**Kick-off: robotic lawn mower with charging station**

Owners of small gardens want a lawn that is always short without mowing it themselves. We will offer them a robotic lawn mower that returns to its own charging station. Plan for 100,000 sets a year.

**Work**
- Lawns up to 500 m², with slopes up to 35%.
- Cutting width at least 140 mm. The owner sets the cutting height without tools, from 25 mm or less to 45 mm or more.
- 18 V battery, 25 W on average while mowing, 1.1 hours on a charge. Recharged within 2 hours.

**Given neighbours**
- Dealers lay a boundary wire and a guide wire. The station feeds both.
- The plug-in supply gives 28 V at 1.3 A.
- The mower docks unaided, even when it arrives 15 mm off centre.

**Size and mass**
- Mower: at most 620 mm long, 420 mm wide and 250 mm high, to pass gates and garden benches.
- Station: at most 660 x 520 mm of lawn.
- Both together: at most 10 kg. One hand must be able to carry the mower.

**Safety and weather**
- It will run into furniture, trees and feet at full speed, and must neither hurt nor break.
- A stop control for a gloved hand, a lift at either end, or a tilt brings the blades to rest within 2 seconds. The stop control must work even if the controller has failed.
- To be certified to IEC 60335-2-107.
- IP45 for the mower's electrics. It lives outdoors from spring to autumn, in sun and rain, and gets hosed down.

We are a garden-machine maker with moulding, pressing, machining, casting, welding, painting and electronics assembly in house or nearby, and the usual suppliers of motors, cells, bearings, rubber and fasteners.

# The design

x runs from the drive axle toward the tail; heights count from the ground under the wheels.

## What the lawn and its owner ask
I budget 7.3 kg for the mower and 1.3 kg for the station.

- **Slope:** 35% is 19.3°. Gravity pulls with 7.3 x 9.81 x 0.33 = 24 N, and rolling through grass adds about a tenth of the weight, 7 N.
- **Collision:** at 0.39 m/s the mower carries 0.5 x 7.3 x 0.39² = 0.55 J.
- **Area:** 0.39 m/s x 0.16 m sweeps about 224 m² an hour. A 12-hour day of 1.1 h mowing and 2 h charging gives 4.3 h of mowing, or about 950 m². That is nearly twice the lawn, for overlap.

## Decisions

1. **Two driven wheels in front, one caster behind.** A steered axle would need another actuator and could not turn on the spot in front of the station. A difference in wheel speed does both jobs. The wheels are 206 mm across, with 32 lugs each.

2. **The disc hangs behind the axle.** The gearmotors lie across the chassis and their inner ends come within 15 mm of the centre line, so the cutter cannot share their place. It sits 115 mm behind the axle, and the caster's swivel at 282 mm.

3. **Drive torque.** 31 N x 0.103 m over two wheels is 1.6 N m each. I buy 42 mm brushless gearmotors of 100:1, rated 2 N m with 4 N m peak, at 36 rpm. The gearbox's own bearings carry the wheel. A 12 mm shaft with two flats turns it over 16 mm of hub: 4 N m gives about 12 MPa mean pressure on the glass-filled PP. A washer and an M8 lock nut hold it.

4. **Three hinged blades, not a bar.** A rigid steel bar of 160 x 18 x 2 mm weighs 45 g and holds 3.3 J at 2,500 rpm, all of which a stone or a finger would meet. A hinged blade of 35 x 18 x 0.61 mm weighs 2.6 g, holds 0.35 J and folds back. The motor drives the disc directly and gives 0.1 N m; shorting its windings brakes it. A guard rides round the blades, open toward the nose so that the grass meets them upright.

5. **Cutting height by a barrel cam.** An M8 thread would need 24 turns for 30 mm. A cam with 32.7 mm of lead does it in 330°, with a notch at each 5 mm. The motor cup slides on two 6 mm rods and takes motor, disc and guard with it. A 9 N ball in 45° notches at 17.5 mm radius holds 0.16 N m before friction; weight and bellows ask about 0.09.

6. **A shell that floats.** If a fixed shell gave 2 mm, 0.55 J would mean 550 N. I stand the body on four rubber posts, together 12 N/mm in shear, with 12 mm of way when the nose strikes. They can take 0.86 J; full speed uses 9.6 mm and peaks at 115 N. The other ways have only 5 mm, or 0.15 J, so the mower must reverse at a third of full speed (0.06 J); the model still notes half.

7. **Lift sensing at both ends.** The front posts rise 10 mm on sleeves before the chassis follows, and a magnet in the body moves away from a sensor in the nose. At the tail the caster's stem drops 8 mm and takes its own magnet away from the main board. That board also carries a tilt sensor.

8. **No cable to the shell.** The stop button is a sprung lever whose foot opens a sealed switch in the chassis roof. Its 2.4° gives 2.6 mm at the switch; less 0.4 mm of play, 2.2 mm remain where 0.7 mm opens it. The switch clears a latch that takes the drive off all three motors without the controller.

9. **One sealed chassis.** Two PC-ABS halves squeeze a 4 mm foam cord to 2.7 mm. All ten screws lie outside it. O-rings seal the motors, a bellows seals the moving cup, and a membrane vent lets the box breathe. The tail carries a handle with 29 x 84 mm for the fingers.

10. **Docking tail first.** Contacts in the nose would have to follow its 12 mm of give. Instead the station's tongue enters a flared slot in the tail. Guides on the chassis centre it within 4.5 mm, so a 10 mm contact still covers 7.5 mm of its 14 mm plate.

11. **Power.** Five lithium cells hold 18 V x 2.1 Ah = 38 Wh, or 1.5 h at 25 W. The charger gives 1.5 A up to 20.8 V, 31 W of the supply's 36 W.

## Making 100,000 a year
- **Outer shells, tower:** ASA for sun and rain, injection moulded. Thermoformed shells would need their bosses and hinge seats bonded on. Walls are mostly 3.4 mm, with draft along the way each tool opens.
- **Chassis halves:** PC-ABS, moulded, 4 mm walls, with slides for the motor collars.
- **Drive wheels, battery holder, cup, disc, charging socket:** glass-filled PP, PA6 and PBT, moulded; the cup's guide bores are drilled afterwards.
- **Caster wheel:** two equal PP halves, welded.
- **Station base, disc guard, wheel caps:** PP, moulded. For the sun, base and wheels need a UV-stabilised grade, not yet chosen.
- **Cam and knob:** acetal. Two equal cam halves leave the groove between them, so neither is undercut.
- **Blades, contacts, charging plates:** stamped from strip. Blades are hardened and ground; the others are nickel plated.
- **Blade screws, height spindle:** cold headed. **Caster stem:** bent stainless rod.
- **Bellows:** moulded EPDM. **Button springs:** coiled stainless wire.
- **Main, front and station boards:** FR4; the station's is varnished against the damp.
- **Bought:** motors, battery, display, keypad, radio, stop switch, posts, bearings, magnets, vent, seals, and 52 large and 26 small thread-forming screws.

## Cables
Each motor has one lead for phases and Hall sensors. The cutter's has slack for 30 mm of travel. The leads lie in loops, so the lid lifts 62 mm before anything is unplugged. In the station, no upright plug fits another's header.

## Assembly and service
1. Screw contacts and board into the tower, close its back, add the cap, and screw the tower to the base from below.
2. Tie the bellows to the lower chassis. Lower in the cup with motor and cam, tie it, and add rods and guard.
3. Fit gearmotors, caster, battery and sealing cord.
4. Fit switch, vent, display, keypad and boards to the lid; plug the leads, close it and test for leaks.
5. Fit knob, charging socket, wheels and disc.
6. Build the shell, lower it on, and fix its posts from below.
7. Dock the mower; test charging and stop. Set the caster sensor's switching point, then test the lift at both ends.

Blades change from below with a 3 mm hex key. A wheel comes off under its hub cap.

## Check against the brief
- **500 m²:** to be tested; 950 m² swept in a 12-hour day.
- **35% slope:** torque met, 1.6 of 2 N m. Grip to be tested: with three quarters of the weight on the drive wheels, 51 N square to the slope, it would need a friction of 0.6. Nose uphill, with the centre of gravity some 0.12 m up, about 24 N x 0.12 m / 0.3 m = 10 N of that moves to the caster, so it needs 31 / 41 = 0.76. Wet grass seldom gives that: unless the 5.5 mm lugs bite, they must be deeper or weight must move forward.
- **Cutting width:** met, 160 mm for 140. **Height:** met, 20 to 50 mm for 25 to 45, by a knob.
- **18 V:** met, five cells of 3.6 V. **25 W average:** to be tested; the disc must average well below its rating.
- **1.1 h:** met if the 25 W hold, with 1.5 h in a new pack.
- **2 h recharge:** to be tested; 2.1 Ah / 1.5 A = 1.4 h, plus the tapering end.
- **Wires:** met; the station's board feeds both. **Supply:** 28 V fits, but the power isn't shown to suffice. Charger losses, wires and electronics share the 5 W that the pack leaves; add them up before release, and lower the charging current if they need more.
- **15 mm off centre:** the slot's mouth catches about 19 mm; that the tail then slides to the centre is to be tested, else the guides need a slimmer taper.
- **Mower size:** met, about 550 x 372 x 220 mm of 620 x 420 x 250. **Station:** met, 593 x 463 mm of 660 x 520.
- **10 kg:** met, 8.6 kg. **One-hand carrying:** to be tested; the tail handle has room for the fingers, but they must reach about 70 mm up behind the skirt's edge. If a hand can't, the skirt needs a cut-out.
- **Collision:** energy met for a straight hit, on the nose at full speed (0.55 of 0.86 J) and in reverse once limited to a third of it (0.06 of 0.15 J). A hit on the nose's corner also pushes the body sideways, where it has only 5 mm: to be tested, like the 115 N on a foot. If it strikes through, the body's window round the console must be wider.
- **Gloved hand:** met, the stop button is about 83 x 35 mm.
- **Lift and tilt:** both ends and tilt have a sensor; their switching points are to be tested.
- **Blades at rest in 2 s:** to be tested; I expect about one.
- **Stop without controller:** the latch is there for it; to be tested with the controller halted.
- **IP45 and IEC 60335-2-107:** to be tested.

**Trade-offs I accept:** the main board is crowded, and any change to it needs new routing.

## Feet and hands at the tail
Reversing at half speed would bring 0.14 J where the posts take 0.15 J, and slightly softer rubber would use up the rest. The controller must therefore limit reversing to a third of full speed, which brings 0.55 / 9 = 0.06 J and makes docking slower; this isn't in the model yet.

The caster's magnet changes the field only from about 4.3 to 2.7 mT, an estimate that needs testing over temperature. A missed lift would leave the blades turning with a hand under the tail, so each mower's switching point is set at the final test, halfway between the readings with the caster up and down.

design.py (build123d, millimetres) builds the pieces and their assembly, and ends with product, the parts list, where each made piece names the folder of its shop programs. Its other words: bodies: what moves as one, the first standing still; joins: how the copies of a body hold; joints: a tree, each at 0 in the pose drawn; after: joints that move first; holds_by: the pair that keeps a setting, or hand, or load; loose: taken away before the rest moves; flexible: thin and springy; stops: copies that meet at the end of a range; followers: pushed along until they touch; springs: their two ends; cables: drawn only; order: each copy with the way it comes from, and how far; show: about six seconds of the product at work; stands: false if it is held, hung or bolted down; mounted: what a wall, door or bench holds; slack: loose by nature, but captive; bends: pressed aside as the other moves; yearly: how many are made in a year; spec: the ratings, loads, sizes and flows of such a product; turn: leaves its place by turning; drives: what moves each axis; tools: tool points with their payload. Part 1 of 4:

FILE: design.py
"""Robotic lawn mower, docked in its charging station. x runs from the drive axle toward the tail; heights count from the plate that the wheels stand on."""
import math
from bisect import bisect
from functools import cache
from itertools import accumulate

from build123d import *


PLATE = 10  # the station's plate above the floor
WALL = 3.4
SEAM = 0.6
DRAFT, PIN_DRAFT = 1, 0.6

# Bumper body. Outlines are halves, from nose to tail; a plane is (height over the axle's foot, slope).
CREASE = [(-183, 0), (-180, 40), (-173, 80), (-161, 116), (-147, 141), (-128, 161), (-102, 173), (-50, 182), (10, 185.5), (77, 182), (130, 175), (172, 167), (208, 156), (268, 133), (300, 113), (326, 89), (342, 58), (349, 28), (351, 0)]
SHOULDER = [(-177, 0), (-174, 39), (-167, 78), (-155, 112), (-142, 136), (-123, 155), (-99, 167), (-49, 175), (10, 177), (76, 174), (128, 167), (169, 159), (205, 148), (264, 124), (295, 104), (320, 81), (336, 54), (342, 27), (344, 0)]
CREASE_PLANE, DECK_PLANE = (113.5, 0.11), (169.5, 0.04)
BODY_EDGE = [(-230, 67), (-171, 64, 4), (-165, 52.5, 4), (-108, 52, 7), (-93, 90, 12), (86, 112, 14), (108, 51, 4), (119, 51, 3), (158, 130.9, 30), (336, 150.5, 4), (338, 174, 2), (400, 178)]
WHEEL_OPENING = [(-107, 128, 6), (93, 128, 6), (93, 166.5, 6), (10, 170.5, 900), (-60, 168, 300), (-107, 159, 10)]
NOSE_CENTRE = 68
NOSE_PROFILE = [(259.3, 40), (258.3, 90), (252.8, 150)]  # radius, height
NOSE_FIELD = [(143, 30), (141.5, 98, 24), (112.5, 136.5, 26)]  # the pad's border, which a faint bead marks
NOSE_BLEND = [(-3.5, 1, -0.7), (-1.8, 1, 0), (0, 1, 0.3), (2.5, 0.88, 0.1), (5.5, 0.56, -0.1), (8.5, 0.29, -0.25), (12.5, 0.1, -0.35), (18, -0.04, -0.45)]  # distance from that border, share of the pad's height, and so much more
PIMPLE_PITCH, PIMPLE_STEP, PIMPLE_TOP, PIMPLE_COLUMNS, PIMPLE_R, PIMPLE_HIGH = 10, 9.7, 132, 9, 1.9, 0.9
PLATEAU_Z = 183  # the level under the top cover
PLATEAU = [(-108, 52, 30), (-90, 116, 14), (130, 116, 200), (205, 106, 100), (250, 84, 40), (281, 44, 30)]
WHEEL_WELL = (-68, 104, 114)  # its inner wall: x from and to, y
SKIRT_SCREWS, SHELF = [(190, 124, 132), (302, 68, 145)], 2.6  # x, y, height of the joint; the shelf's thickness
COVER_SCREWS = [(-40, 94), (70, 94), (185, 90), (244, 58)]
TRIM_SCREWS = [(-58, 61), (60, 64), (165, 61)]
PANEL_SCREWS = [(214, 22)]
HATCH_RESTS = [(-55, 36)]
POSTS = [(-76, 102), (230, 76)]
LIFT_MAGNET, SENSOR_MAGNET = (-122, 158), (10, 5)  # x, height; diameter, length
CATCH_X, CATCH_GAP, CATCH_MAGNET = -58, 0.8, (6, 3)  # the pair of magnets that keeps the hatch shut

# Rear skirt: four gills a side and the tail's shell, under a round-nosed band that follows the body's edge.
GILLS = [(177, 164, 152.5, 1.1), (215.5, 149.5, 136, 1.03), (254.5, 133, 116.5, 0.96), (290, 113, 93, 0.92)]  # under the band: its crest's x and y, y at the root of its step, its share of the sweep
GILL_STEP, GILL_FRONT, GILL_TUCK, GILL_PLANE = 10, (96, 174), 0.05, (35.5, 0.125)  # a step's length; where the first gill begins; how they lean in; the plane of their lower edge
GILL_SWEEP = [(-4, -48, 0), (0, -39.5, 0.2), (4, -32.5, 0.5), (10, -26, 0.5), (18, -21, 0.35), (28, -16.3, 0.2), (40, -11, 0.15), (53, -5.3, 0.15), (66, 0.5, 0.15), (80, 6.5, 0.15)]  # height over that plane, sweep, rise of the wall's inside
BAND_LINE = [(112, 28), (127, 59), (141, 88), (149, 104), (161, 118.5), (178, 124.8), (208, 127.8), (268, 133.3), (300, 136.2), (326, 138.5), (342, 140), (349, 140.5), (351, 140.7)]  # its lower edge: x, height
BAND_WIDE, BAND_DEEP, BAND_SLOPE = [(100, 5), (140, 5), (180, 8), (360, 11)], 27, 0.2  # x, width; how far it reaches in, and how its underside falls
TAIL = [((222, 106), (222, 106), 1), ((250, 103), (258, 105), 0.95), ((281, 96), (296, 104), 0.55), ((309, 82.5), (326.5, 88.5), 0.35), ((332, 57), (346.6, 58), 0.5), ((345, 28), (355.6, 28), 0.85), ((348.5, 0), (358, 0), 1)]  # at its waist, at the band, share of the flare
TAIL_WAIST, TAIL_TOP, TAIL_LIP = 82, 139, 7.5
TAIL_FLARE = {50: 5.4, 58: 5.4, 66: 4.8, 72: 3, 78: 0.9, 86: 0.1, 98: 0, 112: 0, 126: 0, 140: 0, 154: 0}  # height: how far the lower edge stands out
TAIL_PIMPLES = (7, 129, 4, 1.3, 0.55)  # columns a side, top, rows, radius, height
SKIRT_EDGE = [(100, 48.5), (216, 63.4), (237, 62.1, 8), (251, 57, 8), (300, 62), (370, 69)]
CHEEK_EDGE = [(41, 174.6), (47.6, 172.3, 6), (66.7, 153.2, 10), (76, 149.9)]  # y, height: beside the charging slot the skirt ends in a blunt land
FUNNEL, FUNNEL_START = [(326, 36, 151.5, 170), (362, 66, 146.5, 171)], 335  # x, half width, floor, roof; where its walls begin

# Top cover, trim and hatch
DOME = [(-200, 152), (-166, 172), (-142, 183.7), (-120, 192.6), (-90, 202), (-60, 208), (-10, 211.5), (50, 212.5), (105, 213), (162, 211), (195, 208.3), (234, 202.7), (279, 193.7), (330, 181)]  # x, height on the centre line
CAMBER = [(-200, 0.7), (-150, 0.8), (-110, 1.06), (-10, 1.08), (100, 1.28), (200, 1.31), (330, 1.15)]  # x, fall per 1000 y squared
HUMP = [(-135, 0), (-112, 2.5), (-97, 3), (-82, 7), (-63, 18), (-44, 27), (-25, 32), (-4, 33.7), (13, 32.5), (32, 27), (50, 19), (69, 8.5), (88, 1.5), (110, 0)]  # x, rise over the wheel
HUMP_FADE = [(74, 0), (100, 0.19), (120, 0.55), (136, 0.82), (155, 1), (200, 1.3)]  # y, share of that rise
# Across the top: the hatch's edge, the trim's outer edge, the cover's rim
TOP_LINES = [
    ((-93.5, 0), (-120, 0), (-167, 0)), ((-91, 18), (-117, 24), (-164, 43)), ((-83, 34), (-107, 45), (-153, 85)), ((-70, 45.5), (-91, 62), (-135, 117)),
    ((-53, 53), (-70, 73), (-108, 141)), ((-34, 56), (-45, 78), (-72, 153)), ((-14, 57), (-18, 79), (-32, 156)), ((10, 57), (10, 78.5), (8, 156.5)),
    ((42, 56.5), (42, 77.5), (50, 155.5)), ((80, 55.5), (80, 76.5), (94, 153)), ((120, 53.5), (122, 75.5), (142, 145)), ((160, 51.5), (164, 74), (190, 129)),
    ((194, 48.5), (199, 70.5), (231, 106)), ((220, 45.5), (225, 60), (263, 76)), ((240, 42.8), (243, 47), (282.5, 43)),
]
COVER_LIP = 5.5
CROWN = [(-130, 211.5), (-93, 213.8), (-36, 216.4), (24, 217), (84, 216.4), (125, 214.5), (177, 211.3), (240, 205.3), (290, 199.5)]
CROWN_CAMBER = 0.75
TRIM_TOP = [(-95, 213), (-52, 213.8), (-14, 214.4), (42, 214.4), (95, 213.6), (177, 209.2), (210, 205.5), (228, 201), (242, 198.4)]
HATCH_END, PANEL_START, NECK_ROOM = 176.5, 177.2, (180, 42.7)  # the panel's corners are cut back for the hatch's necks: x, y
FINGER_NOTCH, NOTCH_FLOOR = (-97, 21.5), (-97, -66, 24, 198)  # x of its centre, radius; the step under it: x from and to, half width, top
RIPPLES = (103, (30, 37, 44))  # x of their centre, radii
HINGE = (190, 202)
HINGE_PIN, LUG_Y, SADDLE_Y = 5, (43.3, 47.6), (38.5, 43.6)
NECK_SLOT = (165, 221)
HATCH_SWING = 90
BUTTON_CENTRE, BUTTON_HALF, BUTTON_RIM, BUTTON_WALL = 175, 41.8, 186, 2.4
BUTTON_PROFILE = [(81, BUTTON_RIM), (81.5, 195.5), (87.5, 201.3, 6), (109, 198, 4), (116, 187.5), (116.1, BUTTON_RIM)]  # radius, height
BUTTON_APRON, BUTTON_SLOT = (111, 179), (108.8, 120)  # radius and lower edge of the apron under its rear; the radii of the deck's slot round that
BUTTON_POSTS, SPRING_SEAT = [(268, 24)], 195
SPRING_OUTER, SPRING_WIRE, SPRING_FREE = 9, 0.7, 15
BUTTON_PIVOT, BUTTON_ARM_Y, BUTTON_SADDLE_Y = (186, BUTTON_RIM + 0.2), (29, 31.6), (23.4, 29)
BUTTON_SWING = round(math.degrees(math.atan2(BUTTON_RIM - PLATEAU_Z, BUTTON_CENTRE + BUTTON_PROFILE[0][0] + BUTTON_WALL - BUTTON_PIVOT[0])), 2)
SWITCH_X, SWITCH_HIGH, SWITCH_TRAVEL, SWITCH_GAP = 250, 8, 4.5, 0.4  # the gap lets the body bounce without a false stop
BODY_SINK = 1  # under a blow on the button the body lands on two ribs of the lid, before the switch is at its end

# Drive wheels: heights count along the axle, outward from the wheel's inner edge.
WHEEL_R, RIM_R, WHEEL_Y, WHEEL_WIDE, WHEEL_WALL = 103, 97.5, 136, 22, 4
LUGS, LUG_WIDE = 32, 4.5
SPOKES, SPOKE_HALF, SPOKE_ROOT, SPOKE_SLOT = 6, 13, 44.6, (49.5, 7.2)
TRIM_R, TRIM_THICK, TRIM_SCREW_R, TRIM_SCREW_Z = (79.7, 85), 2.2, 38.5, 11.8
STAR_Z, POCKET_Z, CAP_Z = 18, 9, 13
CAP_BEAD, HUB_BORE, CASTER_BORE = 0.3, 12.4, 15.5  # the caps' barbs, and the radii that they snap behind
CAP_THICK, CLAWS, CLAW_WIDE, CLAW_THICK, CLAW_PLAY = 2, 4, 6, 1, 0.05  # a cap's flange and the claws under it
CLAW_BARB, CLAW_END = 5.7, 7  # below the cap's face
HUB_CAP_R = 13.8  # the recess that the hub cap lies in
WHEEL_TURN = 26.5
AXLE_D, AXLE_FLAT, HUB_END, NUT_SEAT = 12, 4.5, -17, -1

# Caster
CASTER_R, CASTER_HALF, CASTER_GROOVES, CASTER_CAP_R = 39.5, 21, 16, 17
SWIVEL_X, TRAIL, STEM_D, STEM_BEND, STEM_SIDE, STEM_ARM = 282, 22, 25.4 * 5 / 16, 12, 36, 88  # stock rod that slips into 8 mm bearings
SWIVEL_BEARINGS, WHEEL_BEARING_Z, BEARING_WIDE, SHIM = (106, 129), 8.5, 5, 0.5
CASTER_DROP, DROP_MAGNET, STEM_THREAD = 8, (5.2, 15, 5), (5, 8)  # the stem falls so far when the tail is lifted; its ring magnet: bore, diameter, length
DROP_WASHER = (5.3, 10, 5)  # not magnetic, and so thick that the fallen magnet can't cling to the upper bearing
STEM_TOP = SWIVEL_BEARINGS[1] + BEARING_WIDE + CASTER_DROP
SPRING_PIN = (2.5, 14)  # ISO 8752
PIN_OFF = SHIM + 1.6 + SPRING_PIN[0] / 2  # from a bearing's face, over shim and washer, to the pin that is the stem's shoulder
STEM_PINS = (SWIVEL_BEARINGS[0] - PIN_OFF, -WHEEL_BEARING_Z - BEARING_WIDE - PIN_OFF)  # the upright's height, the axle's y

# Station
BASE_FOOT = [(-128, 0), (-126.5, 90), (-121.5, 170), (-117, 199), (-108, 217.5), (-90, 229), (-60, 231.5), (-20, 230.5), (30, 226.5), (118, 215), (222, 195), (306, 171), (400, 138), (440, 121.5), (452, 114.5), (458, 103), (460.5, 86), (464, 45), (465, 0)]
BASE_TOP = [(-96, 0), (-95, 86), (-92, 165), (-89, 190), (-82.5, 202), (-70, 209), (-48, 211.5), (-13, 211.8), (32, 210), (116, 202), (217, 183), (299, 159), (392, 129), (431, 113.5), (442, 107), (447.5, 97), (450, 82), (453.5, 43), (454.5, 0)]
BASE_PLANE, BASE_WALL = (2, 0.034), 3.5
BASE_STAIRS = [(0, 0), (0.01, 0.18), (0.29, 0.22), (0.325, 0.47), (0.62, 0.5), (0.65, 0.72), (0.95, 0.75), (0.98, 0.96), (1.1, 1)]  # from foot to top: share of the way in, share of the way up
BASE_FADE = (0, 0, 0, 0, 0.1, 0.35, 0.72, 0.95)  # round the front corner the steps melt into the side's slope
BASE_DISH = [(-102.5, 196), (60, 189, 600), (225, 162, 400), (319, 133, 42)]
DISH_RIM = [(4, 0), (1, 0.1), (-1.5, 0.35), (-5, 0.78), (-7.3, 0.94), (-10, 1.05)]  # how far in from that outline, share of the way up
GRIP_PITCH, GRIP_ROWS, GRIP_HIGH = 18.5, 9, 1.3
PEG_HOLES = [(-54, 178, -1), (418, 97, 16)]  # x, y, height
DRAINS = [(316, 99)]
BASE_RIBS = [(-28, 170), (28, 185), (84, 180), (140, 172), (196, 160), (252, 142), (300, 125)]  # x, half length
WIRE_NOTCH, COIL_Z, COIL_IN, COIL_SLOT = 4.5, -7.5, 8, 1.5  # the guide wire's way; the near-field loop is pressed into a slot near each rib's end
FOOT = (335, 446, 79, 4, 17)  # the tower's foot: x from and to, half width, underside, top
FOOT_SCREWS, FOOT_PAD = [(354, 56), (430, 70)], 1.5
TOWER = [(17, 375.5, 65), (80, 376.5, 61), (140, 377, 56.5), (162, 374, 54.5), (178, 364, 53), (192, 346, 52)]  # height, front, half width
TOWER_TOP = [(300, 187), (520, 189.9)]
TOWER_SEAM = [(385, 200), (388, 190), (400, 177, 15), (423, 36, 8), (470, 33)]
COVER_BACK = [(80, 426, 61.5), (140, 416, 57), (195, 404, 52)]  # height, back, half width
COVER_BOX, COVER_TIP = (118, 448), 393.8  # top, back; where the cover's upper edge ends, blunt
CAP = (297, 404, 52, 210)  # front, back, half width, top
CAP_EDGE = [(280, 203.5), (346, 197, 2), (351, 188.2, 2), (388, 188.8, 6), (398, 185, 6), (404, 177), (430, 176)]
CAP_SCREWS = [(384, 27)]
TONGUE, TONGUE_EDGE = (293, 30, 158, 167.5), [(280, 158.6), (400, 151.4)]  # tip, half width, underside, top; its lower edge
CONTACT_Y, CONTACT_WIDE, CONTACT_THICK, CONTACT_BEND = 17, 10, 0.76, 3
CONTACT_PATH = [(390, 140), (390, 160), (345, 163.8), (305, 153.4), (297, 158.5)]  # the strip's underside; its knee bears on the tongue's roof
CONTACT_SCREW_Z = 146
STATION_BOARD = (392, 86, 80, 60)  # x, height of its middle, width, height
STATION_BOARD_HOLES = [(35, 25), (-35, 25), (35, -25), (-35, -25)]
BACK_SCREWS, BACK_SEAT = [(38, 128), (50, 44)], 402  # y, height
SOCKET = (22, 62, 78)  # the connector's window: half width, sill, head
LAP, LAP_SPAN, LAP_UNDER = 4, (46, 172), 1.5  # the cover's lip inside the tower's walls: its reach, its heights, its depth under the skin
LAMP_Z, LAMP_D = 125, 6  # the status lamp, behind the docked mower

# Chassis
TUB = [(-140, 40, 12), (-98, 70, 20), (-50, 100, 20), (110, 100, 40), (190, 70, 40), (266, 48, 14)]
TUB_WALL, TUB_DRAFT, TUB_CORNER = 4, 1.5, 2  # wall, draft, inside radius
FLOOR_Z, NOSE_FLOOR_Z, TAIL_FLOOR_Z, JOINT_Z, ROOF_Z = 68, 76, 100, 140, 164
FLOOR_LINE = [(-160, NOSE_FLOOR_Z), (-44, NOSE_FLOOR_Z, 8), (-32, FLOOR_Z, 8), (212, FLOOR_Z, 8), (228, TAIL_FLOOR_Z, 8), (290, TAIL_FLOOR_Z)]
ROOF_LINE = [(-160, 150), (-20, ROOF_Z, 100), (290, ROOF_Z)]
GROOVE_WIDE, GROOVE_DEEP, LIP, CORD_D, TONGUE_DEEP = 4.2, 5, 2, 4, 2.3
CHASSIS_SCREWS = [(0, 0.5), (2, 0.08), (2, 0.8), (3, 0.7), (4, 0.85)]  # side of the tub, share of its length
CONSOLE, CONSOLE_Z = (11, 164, 38), 192
KEYPAD_X, KEYPAD_TAIL_X, DISPLAY_X, RADIO_Z, RADIO_HOLE_Y = 104, 117, 142, 178, 22
VENT, GROMMET, WIRE_D, WIRE_PITCH = (0, -50), (200, 54.5), 1.6, 2.8
PANEL_HOLE, SEAL_GROOVE = 12, (2, 1.15)  # for vent and switch; width and depth for a 1.5 mm O-ring
POST, POST_PLATE, POST_THREAD = (15, 30), 1.5, 7  # rubber bobbins of 3 N/mm in shear and 22 N/mm lengthwise
POST_FOOT = JOINT_Z + WALL
POST_TOP = POST_FOOT + POST[1]
BUMP, FLOAT = 12, 5  # the body gives so far when its nose strikes, and so far every other way
LIFT, LIFT_GUIDE, LIFT_SLEEVE_D = 10, 14, 8  # the front posts rise freely on sleeves before the chassis follows
REST_Z = 203
TAIL_PLATE, HANDLE_DEEP = (326, 46), 38  # its end, half width; the wall that the fingers hook over, 29 behind the caster's boss
SOCKET_Z, SOCKET_PLAN, SOCKET_SCREWS = 153, (275, 316, 46), [(287, 35)]
SOCKET_RIM, SOCKET_WALL = SOCKET_Z - 6, 2.4
GUIDE_THROAT, GUIDE_MOUTH = (297, 301, TONGUE[1] + 3), (TAIL_PLATE[0] - 1, 50)  # the socket's guides for the tongue: x from and to, half width; x, half width
GUIDE_TOP, GUIDE_FLARE = 165, 0.6
PLATE_SCREW_X, PLATE_WIDE, PLATE_THICK, PLATE_BEND = 284, 14, 0.76, 1

# Drives
MOTOR_D, MOTOR_BACK, GEARBOX_BACK, COLLAR_Y, FLANGE_THICK, MOTOR_BOLT = 42, 18, 66, 110, 4, 20.5
BATTERY_X, BATTERY, HOLDER_SCREW_Y, PAD = -79, (70, 97, 24), 57, (18, 80, 3)
HOLDER_Z = NOSE_FLOOR_Z + TUB_WALL + BATTERY[2] + PAD[2] * 2 / 3

# Cutting module: heights count from the blades
DISC_X, CUT_Z, CUT_RANGE, CUT_R = 115, 45, (20, 50), 80
BLADE, BLADE_EYE, BLADE_HOLE, BLADES = (35, 18, 0.61), 7.5, 6.4, 3
BLADE_PIVOT = round(math.sqrt(CUT_R ** 2 - (BLADE[1] / 2) ** 2) - BLADE[0] + BLADE_EYE, 1)
DISC_R, DISC_Z, GUARD_R, GUARD_Z, CUP_Z, CUP_TOP, CUP_D, CUP_FLANGE = 64, 2, 88, 12.5, 15, 80, 68, 86
CUTTER_D, CUTTER_LONG, CUTTER_PCD, CUTTER_SHAFT, CUTTER_FLAT = 58, 44, 44, 8, 3
GUARD_EDGE = [(-100, 9), (-52, 9, 10), (-35, 0, 10), (100, 0)]  # open in front, so that the grass meets the blades upright
SLEEVE_Z, ROD_EAR, ROD_D, ROD_LONG = (63, 95), (-56, 24), 6, 100
SLEEVE_BORES = (ROD_D + 0.1, ROD_D + 0.4)  # one guides, the other keeps the cup from turning
COLLAR_TOP, SPINDLE_FOOT, SPINDLE_TOP = 79, 72, 203
SPINDLE_X, SPINDLE_D, SPINDLE_SEAL_Z = 48, 8, 184
SQUARE, SQUARE_Z, KNOB_FOOT, KNOB_THREAD = 5.5, 194, 192.6, (3, 6.5)
CUT_STEP, STEP_TURN = 5, 55  # a notch of the knob: millimetres, degrees
CAM_R, CAM_WALL, CAM_HUB, CAM_LONG, CAM_GROOVE, CAM_PIN_Z = 13, 2.8, 12.6, 26, 5.8, 24.2
PEG_D, PEG_Z = 5, CUP_TOP - 0.2
CAM_Z, CAM_LEAD = PEG_Z + sum(CUT_RANGE) / 2, 360 * CUT_STEP / STEP_TURN
KNOB_TURNS = {z: (sum(CUT_RANGE) / 2 - z) * STEP_TURN / CUT_STEP for z in range(CUT_RANGE[0], CUT_RANGE[1] + 1, CUT_STEP)}  # the pointer's way at each cutting height
DETENT_R, DETENT, BALL_D, BALL_Z, BALL_STROKE = 17.5, (6, 7), 5, CONSOLE_Z - 1.1, (-0.2, 1.4)  # 9 N on the ball hold 0.2 N m; weight and bellows ask 0.09
CUTTER_SEAL, BELLOWS_WALL, TIE_WIDE = 51, 1.1, 3.6
KNOB_D, KNOB_TOP, KNOB_RIB = 52, 206, 3  # the rib that ends its turn: half its angle
RODS = [(DISC_X + ROD_EAR[0], ROD_EAR[1])]
SPINDLE_SOCKETS = (CAM_Z - CAM_LONG - 0.3, CAM_Z + CAM_LONG + 0.1)
ROD_SOCKETS = (CUT_RANGE[0] + SLEEVE_Z[0] - 0.1, CUT_RANGE[1] + SLEEVE_Z[1] + 0.1)

# Boards, which hang from the roof with their parts downward
BOARD_THICK = 1.6
MAIN_BOARD, MAIN_BOARD_Z, MAIN_BOARD_HOLES = [(84, 62, 3), (150, 62, 3), (260, 34.5, 3), (260, 8, 1.5), (SWITCH_X - 8, 8, 3)], 152, [(91, 55), (172, 48), (231, 32)]
FRONT_BOARD, FRONT_BOARD_Z, FRONT_BOARD_HOLES = [(-131, 35, 3), (-95, 35, 3)], 140, [(-101, 29)]

# Plugs in each board's own frame: the mouth's middle, and the way it faces (None: away from the board)
MAIN_PLUGS = {"left motor": (84, 38, 180), "right motor": (84, -38, 180), "battery": (84, 16, 180), "front board": (84, -12.5, 180), "cutting motor": (136, -62, 270),
              "radio": (105, 62, 90), "keypad": (122, 62, 90), "display": (140, 62, 90), "charging": (204, -28, None), "stop switch": (222, 0, None)}
FRONT_PLUG = (-95, -12, 0)
STATION_PLUGS = {"supply": (-12, -21, None), "loops": (10, -21, None), "coil": (26, -13, None), "contacts": (0, 23, None), "lamp": (14, 23, None)}
# No upright plug fits another's header on its board: they differ in series or in poles.
PLUG_SERIES = {"charging": "XH", "stop switch": "PH", "supply": "XH", "loops": "XH", "contacts": "EH", "coil": "PH", "lamp": "ZH"}
HEADERS = {"XH": (2.5, 7), "EH": (2.5, 6), "PH": (2, 6), "ZH": (1.5, 4.5)}  # JST series: pitch, height

# Thread-forming screws: pilot and clearance holes for 3.9 and 2.9
PILOT, CLEAR, SMALL_PILOT, SMALL_CLEAR = 3.2, 4.3, 2.35, 3.2


def read(table, x):
    """The value at x on a curve that passes through the table's rows and never overshoots them."""
    xs = [row[0] for row in table]
    rates = [(b[1] - a[1]) / (b[0] - a[0]) for a, b in zip(table, table[1:])]
    slopes = [rates[0], *(2 * p * q / (p + q) if p * q > 0 else 0 for p, q in zip(rates, rates[1:])), rates[-1]]
    k = min(max(bisect(xs, x) - 1, 0), len(xs) - 2)
    h = xs[k + 1] - xs[k]
    t = min(max((x - xs[k]) / h, 0), 1)
    return (1 + 2 * t) * (1 - t) ** 2 * table[k][1] + t * (1 - t) ** 2 * h * slopes[k] + t * t * (3 - 2 * t) * table[k + 1][1] + t * t * (t - 1) * h * slopes[k + 1]


def steps(first, last, count):
    return [first + (last - first) * k / (count - 1) for k in range(count)]


def both(places):
    """Each place on the left and on the right."""
    return [(x, side * y, *rest) for x, y, *rest in places for side in (-1, 1)]


def whole(half):
    """A closed outline from its half."""
    half = [p for p in half if p[1]]
    return [(x, -y, *r) for x, y, *r in half] + half[::-1]


def polar(r, degrees):
    return r * math.cos(math.radians(degrees)), r * math.sin(math.radians(degrees))


def inset(corners, by):
    """The outline (u, v, radius) moved inward."""
    points = [Vector(*c[:2]) for c in corners]
    hand = math.copysign(1, sum(a.cross(b).Z for a, b in zip(points, points[1:] + points[:1])))
    moved = []
    for k, (p, corner) in enumerate(zip(points, corners)):
        a, b = (p - points[k - 1]).normalized(), (points[(k + 1) % len(points)] - p).normalized()
        q = p + Vector(-a.Y - b.Y, a.X + b.X) * (hand * by / (1 + a.dot(b)))
        moved.append((q.X, q.Y, *(max(r - by * hand * math.copysign(1, a.cross(b).Z), 0.4) for r in corner[2:] if r)))
    return moved


def outline(corners, level=0, plane=Plane.XY):
    """A closed wire through corners (u, v) or (u, v, radius)."""
    points, turns = [Vector(*c[:2], level) for c in corners], []
    for k, (p, corner) in enumerate(zip(points, corners)):
        a, b = (points[k - 1] - p).normalized(), (points[(k + 1) % len(points)] - p).normalized()
        r, half = sum(corner[2:]), math.radians(a.get_angle(b)) / 2
        turns.append([p + a * (r / math.tan(half)), p + (a + b).normalized() * (r / math.sin(half) - r), p + b * (r / math.tan(half))] if r else [p])
    edges = []
    for turn, following in zip(turns, turns[1:] + turns[:1]):
        turn = [plane.from_local_coords(p) for p in turn]
        edges += [Edge.make_three_point_arc(*turn)] if len(turn) == 3 else []
        edges.append(Edge.make_line(turn[-1], plane.from_local_coords(following[0])))
    return Wire(edges)


def oblong(u0, u1, v0, v1, r=0):
    return [(u0, v0, r), (u1, v0, r), (u1, v1, r), (u0, v1, r)]


def prism(corners, start, end, draft=0, plane=Plane.XY):
    """The outline drawn out from start to end; it narrows toward the end by the draft."""
    if not draft:
        return Solid.extrude(Face(outline(corners, start, plane)), plane.z_dir * (end - start))
    return Solid.make_loft([outline(corners, start, plane), outline(inset(corners, abs(end - start) * math.tan(math.radians(draft))), end, plane)], True)


def across(corners, y0=-300, y1=300):
    """A side view (x, z) drawn out across the mower."""
    return prism(corners, -y0, -y1, 0, Plane.XZ)


def below(edge, lift=0):
    """All that lies under a line (x, z) of the side view."""
    return across(inset([*edge, (edge[-1][0], -60), (edge[0][0], -60)], -lift))


def pin(u, v, start, end, d, draft=0, plane=Plane.XY):
    """A boss or hole of diameter d at its start; it narrows toward the end by the draft."""
    foot = Plane(plane.from_local_coords((u, v, start)), plane.x_dir, plane.z_dir * math.copysign(1, end - start))
    long = abs(end - start)
    return Solid.make_cone(d / 2, d / 2 - long * math.tan(math.radians(draft)), long, foot) if draft else Solid.make_cylinder(d / 2, long, foot)


def turned(profile, x=0, y=0, turn=0):
    """A profile (radius, height) revolved about an upright axis."""
    return Solid.revolve(Face(outline(profile, 0, Plane.XZ)), 360, Axis.Z).moved(Location((x, y, 0), turn))


def around(solid, count, first=0):
    return [solid.rotate(Axis.Z, first + 360 * k / count) for k in range(count)]


def sector(inner, outer, low, high, middle, half):
    """A short length of a ring, from half degrees before its middle to half degrees after."""
    return Solid.revolve(Face(outline(oblong(inner, outer, low, high), 0, Plane.XZ)), 2 * half, Axis.Z).rotate(Axis.Z, middle - half)


def shrunk(half, by):
    """A smooth half outline moved inward."""
    points = [Vector(half[1][0], -half[1][1]), *(Vector(*p) for p in half), Vector(half[-2][0], -half[-2][1])]
    ways = [((p - a).normalized() + (b - p).normalized()).normalized() for a, p, b in zip(points, points[1:], points[2:])]
    return [(x + way.Y * by, y - way.X * by) for (x, y), way in zip(half, ways)]


def ring(half, z, slope, like):
    """A smooth closed wire through a half outline, in a sloping plane. Rings of one loft are spaced like one outline."""
    run = [0, *accumulate(math.dist(a, b) for a, b in zip(like, like[1:]))]
    return Wire([Edge.make_spline([Vector(x, side * y, z + slope * x) for x, y in half], [Vector(0, side, 0), Vector(0, -side, 0)], parameters=run, scale=False) for side in (1, -1)])


def under(height, xs, ys, floor=120):
    """The solid under a surface height(x, y)."""
    sections = []
    for x in xs:
        top = Edge.make_spline([Vector(x, y, height(x, y)) for y in ys], parameters=list(ys))
        corners = [top @ 1, Vector(x, ys[-1], floor), Vector(x, ys[0], floor), top @ 0]
        sections.append(Wire([top, *(Edge.make_line(a, b) for a, b in zip(corners, corners[1:]))]))
    return Solid.make_loft(sections)


def boss(x, y, root, end, d=8, pilot=PILOT, plane=Plane.XY):
    """A screw boss and its pilot hole, which is cored down to the wall if the core pin bears it."""
    grown = 2 * abs(end - root) * math.tan(math.radians(PIN_DRAFT))
    deep = min(abs(end - root) - 1, 10.5 * pilot)
    return pin(x, y, root, end, d + grown, PIN_DRAFT, plane), pin(x, y, end, end + math.copysign(deep, root - end), pilot, PIN_DRAFT, plane)


def add_bosses(bosses):
    add([solid for solid, _ in bosses])
    add([hole for _, hole in bosses], mode=Mode.SUBTRACT)


# Bumper body and rear skirt

def deck_z(x):
    return DECK_PLANE[0] + DECK_PLANE[1] * x


def upper_rings(t):
    """From the crease over the shoulder to the deck, t under the skin."""
    (crease, lean), (deck, slope) = CREASE_PLANE, DECK_PLANE
    return [ring(shrunk(CREASE, t), crease, lean, CREASE), ring(shrunk(CREASE, t + 1.5), crease + 4, lean, CREASE),
            *(ring(shrunk(SHOULDER, by + t * a), deck - drop - t * b, slope, CREASE) for by, drop, a, b in ((0, 7.5, 1, 0.3), (1, 5.2, 0.85, 0.55), (3.2, 3.6, 0.5, 0.85), (19, 0, 0.1, 1)))]


def nose_section(r, z):
    front = Edge.make_spline([Vector(NOSE_CENTRE, 0, z) + Vector(*polar(r, a)) for a in steps(135, 225, 11)], parameters=list(range(11)))
    return Wire([front, Edge.make_line(front @ 1, front @ 0)])


def nose_point(y, z, t=0):
    """A point of the nose pad's face, and the level way out of it."""
    (r0, z0), (r1, z1) = NOSE_PROFILE[1:] if z > NOSE_PROFILE[1][1] else NOSE_PROFILE[:2]
    r = r0 + (r1 - r0) * (z - z0) / (z1 - z0) - t
    out = Vector(-math.sqrt(r * r - y * y), y).normalized()
    return Vector(NOSE_CENTRE, 0, z) + out * r, out


def nose_blend(hull, border, t):
    """The soft slope from the pad's border down into the band. Under the crease only its bead is left."""
    start, sections = 17, []
    for run in steps(start, border.length - 2 * NOSE_FIELD[0][0] - start, 49):
        (place, out), (ahead, _) = (nose_point(p.Y, p.Z, t) for p in (border @ ((run + more) / border.length) for more in (0, 0.5)))
        away = (ahead - place).cross(out).normalized()
        away *= math.copysign(1, away.dot(Vector(0, place.Y, place.Z - 60)))
        skin = [hull.find_intersection_points(Axis(place + away * s + out * 20, -out))[0][0] for s, *_ in NOSE_BLEND]
        high, sunk = (place - skin[2]).dot(out), read([(NOSE_FIELD[1][1] - 6, 0.016), (NOSE_FIELD[1][1] + 8, 0)], place.Z)
        slope = Edge.make_spline([p + out * (high * share + more - sunk * min(max(s, 0), 12) ** 2) for p, (s, share, more) in zip(skin, NOSE_BLEND)], parameters=[s for s, *_ in NOSE_BLEND])
        corners = [slope @ 1, skin[-1] - out * 6, skin[0] - out * 6, slope @ 0]
        sections.append(Wire([slope, *(Edge.make_line(a, b) for a, b in zip(corners, corners[1:]))]))
    return Solid.make_loft(sections)


def plateau(t=0):
    """The raised level under the top cover, with a round foot and a round edge."""
    (deck, slope), plan = DECK_PLANE, inset(whole(PLATEAU), t - 1)

    def level(by, z, lean):
        return outline(inset([(x * math.hypot(1, lean), *rest) for x, *rest in plan], by), 0, Plane((0, 0, z), (1, 0, lean), (-lean, 0, 1)))
    return Solid.make_loft([level(-2.4, deck - t - 3, slope), level(-2.2, deck - t - 0.4, slope), level(-0.6, deck - t + 0.8, slope), level(0.9, PLATEAU_Z - t - 1, 0), level(2, PLATEAU_Z - t, 0)], True)


@cache
def body_form(t=0):
    """The body as one solid, t under its skin."""
    hull = Solid.make_loft([ring(shrunk(CREASE, t - 1.3), 44 - t, 0, CREASE), *upper_rings(t)], True)
    field = inset([(-y, *rest) for y, *rest in NOSE_FIELD] + NOSE_FIELD[::-1], t * 0.4)
    nose = Solid.make_loft([nose_section(r - t, z - t * (z < 50)) for r, z in NOSE_PROFILE], True) & prism(field, -210, -125, 0, Plane.YZ)
    return hull + nose_blend(hull, outline(field, 0, Plane.YZ), t) + (nose if t else nose.fuse(*pimples())) + plateau(t)


def pimple(place, out, r, high):
    foot = Plane(place, Vector(-out.Y, out.X), out)
    return Solid.make_loft([Wire([Edge.make_circle(r * wide, foot.offset(high * up), a, a + 180) for a in (0, 180)]) for wide, up in ((1.2, -0.7), (0.75, 0.5), (0.25, 1))])


def pimples():
    """Staggered rows of domed pimples on the nose, smaller toward its corners."""
    found = []
    for column in range(-PIMPLE_COLUMNS, PIMPLE_COLUMNS + 1):
        size = 1 - 0.25 * (column / PIMPLE_COLUMNS) ** 2
        for row in range(5 - column % 2):
            place, out = nose_point(column * PIMPLE_PITCH, PIMPLE_TOP - PIMPLE_STEP * (row + column % 2 / 2))
            found.append(pimple(place, out, PIMPLE_R * size, PIMPLE_HIGH * size))
    return found


def saddle(pivot, ys, side, root):
    """A rib that holds half of a hinge pin."""
    (x, z), (y0, y1) = pivot, sorted(side * y for y in ys)
    lean = abs(z - root) * math.tan(math.radians(0.6))
    return prism(inset(oblong(x - 5, x + 5, y0 + 0.7, y1 - 0.7), -lean), root, z, 0.6) - pin(z, x, y0 - 1, y1 + 1, HINGE_PIN + 0.4, 0, Plane.ZX)


def catch_post(root, end):
    """A hollow post with a pocket for a catch magnet in its end."""
    (d, long), way = CATCH_MAGNET, math.copysign(1, root - end)
    return pin(CATCH_X, 0, root, end, d + 4, PIN_DRAFT), pin(CATCH_X, 0, end, end + way * long, d + 0.1) + pin(CATCH_X, 0, end, root - way * 2, d - 1.4, PIN_DRAFT)


def notch_floor(t=0):
    """The hollow step that shows in the hatch's finger notch."""
    x0, x1, half, top = NOTCH_FLOOR
    return prism(inset(oblong(x0, x1, -half, half, 8), t), PLATEAU_Z - WALL + 1 - t, top - t, 3)


def button_arc(inner, outer, half, top, foot):
    """A band about the stop button's centre that narrows downward."""
    lean = (top - foot) * math.tan(math.radians(PIN_DRAFT))
    return turned([(inner + lean, foot), (outer - lean, foot), (outer, top), (inner, top)], BUTTON_CENTRE, 0, 180) & prism(oblong(200, 320, -half, half), top, foot, PIN_DRAFT)


def button_foot():
    """Long enough to stay over the switch wherever the body floats."""
    return oblong(SWITCH_X - BUMP, SWITCH_X + FLOAT - 1, -4.3, 4.3, 4)


def make_body():
    floor = PLATEAU_Z - WALL
    with BuildPart() as body:
        add(body_form())
        add(body_form(WALL), mode=Mode.SUBTRACT)
        add(below(BODY_EDGE), mode=Mode.SUBTRACT)
        add([prism([(x, side * y, r) for x, y, r in WHEEL_OPENING], 150, 200) for side in (-1, 1)], mode=Mode.SUBTRACT)
        x0, x1, y = WHEEL_WELL
        arch = below([(x, cover_z(x, y - 1.6) - WALL - 1.6) for x in steps(x0 - 2, x1 + 2, 15)])
        add([prism(oblong(x0, x1, side * y - 1.5, side * y + 1.5), PLATEAU_Z - 1, 215, PIN_DRAFT) & arch for side in (-1, 1)])
        # Under the top cover: the console's window, slots for the hatch's necks with ribs that spread its stop's load, grooves for the button's ends, saddles, hatch rests and fixing holes
        add(prism(inset(oblong(CONSOLE[0] + FLOAT - BUMP, CONSOLE[1], -CONSOLE[2], CONSOLE[2], 9), 0.9 - FLOAT), floor - 1, PLATEAU_Z + 1), mode=Mode.SUBTRACT)
        add([prism(oblong(*NECK_SLOT, *sorted((side * LUG_Y[0], side * (LUG_Y[1] + 0.2)))), floor - 1, PLATEAU_Z + 1) for side in (-1, 1)], mode=Mode.SUBTRACT)
        add([prism(oblong(253, 286, *sorted((side * (BUTTON_HALF - BUTTON_WALL - 1), side * (BUTTON_HALF + 0.8)))), PLATEAU_Z + 1, PLATEAU_Z - 1.3, DRAFT) for side in (-1, 1)], mode=Mode.SUBTRACT)
        add([prism(oblong(start, NECK_SLOT[1] + 4, side * y - 1.2, side * y + 1.2), PLATEAU_Z - 1, PLATEAU_Z + 8, DRAFT) for start, y in ((170, sum(SADDLE_Y) / 2), (135, LUG_Y[1] + 2.4)) for side in (-1, 1)])
        add([saddle(*seat, side, PLATEAU_Z - 1) for seat in ((HINGE, SADDLE_Y), (BUTTON_PIVOT, BUTTON_SADDLE_Y)) for side in (-1, 1)])
        add([pin(x, y, PLATEAU_Z - 1, REST_Z, 5, DRAFT) for x, y in both(HATCH_RESTS)])
        with Locations(Plane.XY.offset(PLATEAU_Z)):
            for places, d in ((COVER_SCREWS + TRIM_SCREWS + PANEL_SCREWS, CLEAR), (BUTTON_POSTS, 7.6)):
                with Locations(*both(places)):
                    Hole(d / 2, WALL + 0.5)
        add(prism(inset(button_foot(), -1.7), floor - 1, PLATEAU_Z + 1), mode=Mode.SUBTRACT)
        # Wells that stand on the rubber posts
        add([pin(x, y, floor + 1, POST_TOP, POST[0] + 2, DRAFT) for x, y in both(POSTS)])
        add([pin(x, y, PLATEAU_Z + 1, POST_TOP + WALL, 11, DRAFT) + pin(x, y, POST_TOP, PLATEAU_Z, CLEAR) for x, y in both(POSTS)], mode=Mode.SUBTRACT)
        add(button_arc(*BUTTON_SLOT, BUTTON_HALF + 1.2, PLATEAU_Z + 1, PLATEAU_Z - 9), mode=Mode.SUBTRACT)
        add(notch_floor())
        add(notch_floor(2.6), mode=Mode.SUBTRACT)
        add_bosses([boss(x, y, deck_z(x) - WALL + 0.4, z) for x, y, z in both(SKIRT_SCREWS)] + [catch_post(PLATEAU_Z - 1, REST_Z - CATCH_GAP / 2)])
        add([pin(x, y, PLATEAU_Z, z + 10.5 * PILOT + 2.5, 4.8, DRAFT) for x, y, z in both(SKIRT_SCREWS[:1])], mode=Mode.SUBTRACT)  # the long bosses are cored from under the top cover
        (x, z), (d, long) = LIFT_MAGNET, SENSOR_MAGNET
        add_bosses([(pin(x, 0, deck_z(x) - 1.5, z, d + 3.5, DRAFT), pin(x, 0, z, z + long, d + 0.1))])
    return body.part


def lipped(half, lip=TAIL_LIP):
    """The outline with the lip that stands out under the charging slot."""
    return [(x + lip * max(0, 1 - (y / 100) ** 2) * (x > 0), y) for x, y in half]


@cache
def skirt_hull(t=0):
    """What the skirt stays within: flush with the body, but for the lip."""
    crease, lean = CREASE_PLANE
    lip = [ring(lipped(shrunk(CREASE, t), TAIL_LIP * share), crease - drop - t * 0.4, lean, CREASE) for drop, share in ((7, 0.93), (4, 0.75))]
    return Solid.make_loft([ring(lipped(shrunk(CREASE, t - 1.3), TAIL_LIP - 1.3), 30 - t, 0, CREASE), *lip, *upper_rings(t)[:4]], True)


def skirt_band(t=0):
    """The band, from one fin's tip round the tail to the other. Its rounded nose runs out of the hull."""
    half = [Vector(*lipped([(x, read(CREASE, x))])[0], z) for x, z in BAND_LINE]
    path, sections = Edge.make_spline([Vector(p.X, -p.Y, p.Z) for p in half[:-1]] + half[::-1]), []
    for share in steps(0, 1, 61):
        place, way = path @ share, path % share
        wide = read(BAND_WIDE, place.X)
        nose = inset([(-5, 45), (-5, 1.9 * wide), (2.2, 0, 0.6 * wide), (BAND_DEEP, -BAND_DEEP * BAND_SLOPE), (BAND_DEEP, 45)], t)
        sections.append(outline([(u + 2 * t * (k > 2), v + 2 * t * (k % 4 == 0), *r) for k, (u, v, *r) in enumerate(nose)], 0, Plane(place, Vector(-way.Y, way.X), way)))
    return Solid.make_loft(sections)


def skirt_gills(t=0):
    """A stepped outline that sweeps forward as it falls, t under the skin."""
    (foot, slope), sections = GILL_PLANE, []
    for high, sweep, rise in GILL_SWEEP:
        tuck, half = GILL_TUCK * (GILL_SWEEP[-2][0] - high), [(GILL_FRONT[0] - 20 - 2 * t, GILL_FRONT[1] + 2)]
        for x, crest, root, share in GILLS:
            half += [(x + sweep * share, crest - tuck, 4.4), (x + sweep * share + GILL_STEP, root - tuck, 2)]
        half[-1] = (half[-1][0] + 4, half[-1][1] - 8)
        sections.append(outline(inset(whole([(x * math.hypot(1, slope), *rest) for x, *rest in half]), t), 0, Plane((0, 0, foot + high + rise * t - 0.2 * t * (high < 0)), (1, 0, slope), (-slope, 0, 1))))
    return Solid.make_loft(sections)


@cache
def skirt_tail(t=0):
    """The tail's shell leans out from its waist to the lip, and flares at its lower edge."""
    sections = []
    for z, flare in TAIL_FLARE.items():
        lean = max(z - TAIL_WAIST, 0) / (TAIL_TOP - TAIL_WAIST)
        plan = [(a[0] + (b[0] - a[0]) * lean, a[1] + (b[1] - a[1]) * lean) for a, b, _ in TAIL]
        half = [Vector(*shrunk([(0, 106), *plan], t - flare * share)[k], z + t * (z > 150) - t * (z < 55)) for k, (_, _, share) in enumerate(TAIL, 1)]
        shell = Edge.make_spline([Vector(p.X, -p.Y, p.Z) for p in half[:-1]] + half[::-1], parameters=list(range(2 * len(half) - 1)))
        sections.append(Wire([shell, Edge.make_line(shell @ 1, shell @ 0)]))
    return Solid.make_loft(sections)


def tail_pimples():
    """The nose's pattern again, flatter."""
    (columns, top, rows, r, high), found = TAIL_PIMPLES, []
    tail = skirt_tail().faces().sort_by(Axis.X)[-1]
    for column in range(-columns, columns + 1):
        for row in range(rows):
            place, out = tail.find_intersection_points(Axis((400, column * PIMPLE_PITCH, top - (PIMPLE_STEP + 2) * (row + column % 2 / 2)), (-1, 0, 0)))[0]
            found.append(pimple(place, out, r, high))
    return found


def funnel(t=0, past=0):
    """The charging slot, grown by t."""
    return Solid.make_loft([outline(oblong(-half - t, half + t, z0 - t, z1 + t, 4 + t), x - past * (k == 0), Plane.YZ) for k, (x, half, z0, z1) in enumerate(FUNNEL)], True)


@cache
def skirt_form(t=0):
    return (skirt_gills(t) + skirt_tail(t) + skirt_band(t)) & skirt_hull(t)

def skirt_shelf(x, y, z):
    """A shelf with an open slot for a screw"""
    side = math.copysign(1, y)
    shelf = Solid.make_loft([outline(oblong(y - side * (8 + lean), y + side * 60, z - SHELF - lean, z + lean), x + run, Plane.YZ) for run, lean in ((-10, -0.1), (110, 1.1))], True)
    return shelf - prism([(x - 11, y - 2.4), (x + 2.3, y - 2.2, 2), (x + 2.3, y + 2.2, 2), (x - 11, y + 2.4)], z - 6, z + 1)


def make_rear_skirt():
    with BuildPart() as skirt:
        add(skirt_form())
        add(skirt_form(WALL).cut(funnel(2.2) & across(oblong(FUNNEL_START, 400, 120, 200)), *(skirt_shelf(*place) for place in both(SKIRT_SCREWS))), mode=Mode.SUBTRACT)
        add(below([(BODY_EDGE[7][0] - 4.9, 41), *BODY_EDGE[8:]], -SEAM), mode=Mode.INTERSECT)
        add([funnel(0, 0.1), below(SKIRT_EDGE)], mode=Mode.SUBTRACT)
        add([prism([(side * y, *rest) for y, *rest in (*CHEEK_EDGE, (CHEEK_EDGE[-1][0], 180))], 330, 345, 0, Plane.YZ) for side in (-1, 1)], mode=Mode.SUBTRACT)
        add(tail_pimples())
    return skirt.part


# Top cover, trim, hatch, rear panel and stop button

def cover_z(x, y):
    return read(DOME, x) - read(CAMBER, x) * y * y / 1000 + read(HUMP, x) * read(HUMP_FADE, abs(y))


def crown_z(x, y):
    return read(CROWN, x) - CROWN_CAMBER * y * y / 1000


def top_lines(per_row=3):
    """The rows of TOP_LINES with smooth ones between, from the left rear round the front to the right rear."""
    rows = [[Vector(x, -y) for x, y in row] for row in TOP_LINES[:0:-1]] + [[Vector(*p) for p in row] for row in TOP_LINES]
    paths = [Edge.make_spline(list(line), parameters=list(range(len(rows)))) for line in zip(*rows)]
    return [[Vector(path.geom_adaptor().Value(k / per_row)) for path in paths] for k in range((len(rows) - 1) * per_row + 1)]


def strip(a, b, upper, lower):
    """An upright section from a toward b: two chains of curves, each a list of (distance, height)."""
    way = (b - a).normalized()
    chains = [[a + way * s + Vector(0, 0, z) for s, z in curve] for curve in (*upper, *(c[::-1] for c in lower[::-1]))]
    edges = []
    for chain, following in zip(chains, chains[1:] + chains[:1]):
        edges += [Edge.make_spline(chain, parameters=list(range(len(chain))))] if len(chain) > 1 else []
        edges += [Edge.make_line(chain[-1], following[0])] if (chain[-1] - following[0]).length > 1e-6 else []
    return Wire(edges)


@cache
def cover_shell():
    sections = []
    for _, a, b in top_lines():
        a += (b - a).normalized() * SEAM
        wide = (b - a).length

        def z(s):
            p = a + (b - a) * (s / wide)
            return cover_z(p.X, p.Y)
        top = [(s, z(s)) for s in steps(0, wide - 2.1, 7)]
        nose = [top[-1], (wide - 0.6, z(wide - 0.6) - 0.55), (wide, z(wide) - 1.9)]
        hem = z(wide) - COVER_LIP
        sections.append(strip(a, b, [top, nose, [(wide - 0.1, hem)]], [[(s, z(s) - WALL - 0.2) for s in steps(0, wide - 3, 7)], [(wide - 2.5, hem)]]))
    return Solid.make_loft(sections)


def hung_bosses(places, height, sunk=1.8):
    """Bosses from a shell down to the body's plateau."""
    return [(boss(x, y, height(x, y) - sunk, PLATEAU_Z)[0], pin(x, y, PLATEAU_Z, height(x, y) - sunk - 1.4, PILOT, PIN_DRAFT)) for x, y in both(places)]


def make_top_cover():
    with BuildPart() as cover:
        add(cover_shell())
        add_bosses(hung_bosses(COVER_SCREWS, cover_z))
    return cover.part


def trim_profile(a, b):
    """The trim's face from the hatch's edge a to the cover b, as (distance, height)."""
    wide, high, low = (b - a).length, read(TRIM_TOP, a.X), cover_z(b.X, b.Y) + 0.3
    return [(wide * s, high + (low - high) * f) for s, f in zip(steps(0, 1, 7), (0, 0.025, 0.1, 0.31, 0.56, 0.8, 1))]


def trim_z(x, y):
    """The height of the trim's face at a boss."""
    a, b, _ = min(top_lines(6), key=lambda row: abs((Vector(x, y) - row[0]).cross((row[1] - row[0]).normalized()).Z) + (Vector(x, y) - row[0]).length / 9)
    return read(trim_profile(a, b), (Vector(x, y) - a).length)


def make_trim():
    sections = []
    for a, b, _ in top_lines():
        face = trim_profile(a, b)
        fall = (face[0][1] - face[-1][1]) / face[-1][0]
        sections.append(strip(a, b, [face], [[(s, z - WALL * math.hypot(1, 1.3 * fall * min(k / 2.5, 1))) for k, (s, z) in enumerate(face)]]))
    with BuildPart() as trim:
        add(Solid.make_loft(sections))
        add_bosses([(solid & under(lambda u, v: trim_z(u, v) - 1.5, steps(x - 6, x + 6, 4), steps(y - 6, y + 6, 4)), pin(x, y, PLATEAU_Z, trim_z(x, y) - 4, PILOT, PIN_DRAFT))
                    for x, y in both(TRIM_SCREWS) for solid in boss(x, y, 216, PLATEAU_Z)[:1]])
    return trim.part


@cache
def hatch_plan():
    """The opening in the trim, less the seam."""
    half = shrunk([row[0] for row in TOP_LINES] + [(270, 40), (300, 38)], SEAM)[:-1]
    line = Edge.make_spline([Vector(x, -y, 170) for x, y in half[:0:-1]] + [Vector(x, y, 170) for x, y in half])
    return Solid.extrude(Face(Wire([line, Edge.make_line(line @ 1, line @ 0)])), (0, 0, 60))


def crown(drop):
    return under(lambda x, y: crown_z(x, y) - drop, steps(-110, 226, 15), steps(-70, 70, 5), 150 - drop)


def finger_notch(t=0):
    """Open, so that a fingertip hooks under the hatch's bevelled edge."""
    x, r = FINGER_NOTCH
    z = crown_z(x + r, 0) - 2.6
    return turned([(0, z - 8), (r + t, z - 8), (r + t, z), (r + t + 6, z + 5), (0, z + 5)], x, 0, 180)


def hatch_neck():
    """A rib that runs back into a goose neck. Its tooth meets the plateau when the hatch stands open."""
    x, z = HINGE
    tooth = x + z - PLATEAU_Z + WALL + 0.1
    return [(0, 216), (0, 212), (150, 197, 30), (x - 23.3, z - 20, 20), (x - 12, z - 29.2, 12), (x + 6, z - 30.4, 12), (tooth - 0.1, z - 21), (tooth, z - 28.3),
            (tooth + 6.1, z - 21), (tooth + 4, z - 11, 8), (x + 1.2, z + 2.5, 2.4), (x - 2.6, z + 2.5, 2.4), (x - 3.3, z - 13.6, 1), (x - 9.5, z - 11.5, 6), (HATCH_END + 0.55, z - 3.5, 8), (HATCH_END - 0.1, 209), (HATCH_END - 0.1, 216)]


def hatch_bevel():
    """The rear edge is bevelled from below, so that it swings over the panel from a hairline seam"""
    return Solid.make_loft([outline([(HATCH_END + 0.5, top + 0.7), (HATCH_END - 2.3, top - 4.6), (HATCH_END + 0.5, top - 4.6)], -y, Plane.XZ)
                            for y in steps(-NECK_ROOM[1] - 0.3, NECK_ROOM[1] + 0.3, 5) for top in [crown_z(HATCH_END, y)]])


def make_hatch():
    x, z = HINGE
    with BuildPart() as hatch:
        add(crown(0))
        add(crown(WALL), mode=Mode.SUBTRACT)
        add(hatch_plan(), mode=Mode.INTERSECT)
        add(prism(oblong(HATCH_END, 240, -80, 80), 170, 230), mode=Mode.SUBTRACT)
        add([finger_notch(), hatch_bevel()], mode=Mode.SUBTRACT)
        rings = [pin(RIPPLES[0], 0, 200, 230, 2 * r + 2.5) - pin(RIPPLES[0], 0, 200, 230, 2 * r - 2.5) for r in RIPPLES[1]]
        add([groove - crown(0.3) for groove in rings], mode=Mode.SUBTRACT)
        # Goose-neck lugs with their pins, the feet that the shut hatch rests on and the catch's post
        for side in (-1, 1):
            add(across(hatch_neck()) & prism(oblong(-10, 230, *sorted(side * y for y in LUG_Y)), 216, 168, PIN_DRAFT) & crown(WALL / 2))
            add(pin(z, x, side * (LUG_Y[0] + 1), side * (SADDLE_Y[0] - 0.5), HINGE_PIN, 0, Plane.ZX))
        add([pin(u, v, crown_z(u, v) - 1.5, REST_Z, 4.5, DRAFT) for u, v in both(HATCH_RESTS)])
        add_bosses([catch_post(crown_z(CATCH_X, 0) - 1.5, REST_Z + CATCH_GAP / 2)])
    return hatch.part


def panel_z(x, y):
    """The hatch's crown runs on, and falls in a rounded step to the cover's level."""
    reach = math.hypot(max(x - 200, 0) / 41, y / 47) if x > 200 else 0
    step = read([(0.93, 0), (1, 0.15), (1.13, 0.85), (1.22, 1)], reach) * read([(200, 0), (222, 1)], x)
    return crown_z(x, y) * (1 - step) + (cover_z(x, y) - 0.6) * step


def panel_solid(drop):
    return under(lambda x, y: panel_z(x, y) - drop, steps(172, 264, 32), steps(-57, 57, 39), 150 - drop)


def make_rear_panel():
    with BuildPart() as panel:
        add(panel_solid(0))
        add(panel_solid(WALL), mode=Mode.SUBTRACT)
        add(hatch_plan(), mode=Mode.INTERSECT)
        add(pin(BUTTON_CENTRE, 0, 170, 230, 2 * (BUTTON_PROFILE[0][0] - SEAM)) & prism(oblong(PANEL_START, 300, -80, 80), 170, 230), mode=Mode.INTERSECT)
        add([prism(oblong(170, NECK_ROOM[0], *sorted((side * NECK_ROOM[1], side * 80)), 1), 170, 230) for side in (-1, 1)], mode=Mode.SUBTRACT)
        add_bosses(hung_bosses(PANEL_SCREWS, panel_z, 1.5))
        add([saddle(pivot, ys, side, panel_z(pivot[0], ys[1]) - 1.2) for pivot, ys in ((HINGE, SADDLE_Y), (BUTTON_PIVOT, BUTTON_SADDLE_Y)) for side in (-1, 1)])
    return panel.part


def button_form(t=0):
    profile = inset(BUTTON_PROFILE, t)
    profile = [(profile[0][0] - t / 50, BUTTON_RIM - t), *profile[1:-1], (profile[-1][0] + t / 50, BUTTON_RIM - t)]
    return turned(profile, BUTTON_CENTRE, 0, 180) & prism(oblong(200, 320, t - BUTTON_HALF, BUTTON_HALF - t), 183, 205, DRAFT)


def make_stop_button():
    (x, z), foot = BUTTON_PIVOT, ROOF_Z + SWITCH_HIGH + SWITCH_GAP
    with BuildPart() as button:
        add(button_form())
        # Two arms to the pivot, so that a press anywhere gives the whole stroke, and a web for the foot that works the switch
        for side in (-1, 1):
            add(prism(oblong(x - 3.5, SWITCH_X + 5, *sorted(side * y for y in BUTTON_ARM_Y)), BUTTON_RIM, BUTTON_RIM + 6.5, DRAFT))
            add(pin(z, x, side * (BUTTON_ARM_Y[1] - 0.3), side * BUTTON_SADDLE_Y[0], HINGE_PIN, 0, Plane.ZX))
        add(prism(oblong(SWITCH_X - BUMP - 3, SWITCH_X + 7.5, -BUTTON_ARM_Y[0] - 1, BUTTON_ARM_Y[0] + 1), BUTTON_RIM, BUTTON_RIM + 2.6, DRAFT))
        add(button_form(BUTTON_WALL), mode=Mode.SUBTRACT)
        r, edge = BUTTON_APRON
        add(button_arc(r - 1, r + 1, BUTTON_HALF - BUTTON_WALL - 2, 200, edge) & (button_form(1.2) + below([(200, BUTTON_RIM), (320, BUTTON_RIM)])))
        add(prism(button_foot(), BUTTON_RIM + 1, foot, DRAFT))
        add(prism(inset(button_foot(), 2.3), BUTTON_RIM + 3, foot + 2.5, PIN_DRAFT), mode=Mode.SUBTRACT)
        add([pin(u, v, 199, SPRING_SEAT, 10.6, DRAFT) for u, v in both(BUTTON_POSTS)])  # spring seats and keeper posts
        add_bosses([boss(u, v, 197, PLATEAU_Z - WALL, 6.4, SMALL_PILOT) for u, v in both(BUTTON_POSTS)])
    return button.part


# Wheels

def spoke(half, root, z0, z1, draft):
    return prism([(root - half, -half, half - 0.1), (RIM_R - 8, -half), (RIM_R - 8, half), (root - half, half, half - 0.1)], z0, z1, draft)


@cache
def wheel_form(t=0):
    """The wheel's face, t under its skin: a sunken star, six spokes and six pockets."""
    mid, face = WHEEL_WIDE / 2, WHEEL_WIDE - t
    tread = [(RIM_R - 0.3, 0, 1), (RIM_R, mid), (RIM_R - 0.3, face, 2.5)] if not t else [(RIM_R - t + 0.1, -25), (RIM_R - t - 0.6, face, 1)]
    drum = turned([(0, tread[0][1]), *tread, (TRIM_R[0] + t * 0.9, face), (TRIM_R[0] - 1.5 + t * 0.9, STAR_Z - t), (21 + t / 2, STAR_Z - t), (14.5 + t / 2, CAP_Z - t), (0, CAP_Z - t)], turn=30)
    spokes = around(spoke(SPOKE_HALF + 2.6 - t * 0.8, SPOKE_ROOT, STAR_Z - t - 0.5, face, 30), SPOKES)
    mouth = [(36 - 1.3 * t, 0, 3 + t / 2), (73.6 + t * 0.6, -22.5 - 1.2 * t, 2 + t / 2), (79.5 + t * 0.6, 0, 60), (73.6 + t * 0.6, 22.5 + 1.2 * t, 2 + t / 2)]
    pocket = Solid.make_loft([outline(mouth, STAR_Z - t + 0.3), outline(inset(mouth, 3.6), POCKET_Z - t)], True)
    return drum.fuse(*spokes).cut(*around(pocket, SPOKES, 180 / SPOKES))


def keyed(d, flat, z0, z1, flats=1):
    """A round with one flat or two."""
    return pin(0, 0, z0, z1, d) & prism(oblong(-flat if flats == 2 else -d, flat, -d, d), z0, z1)
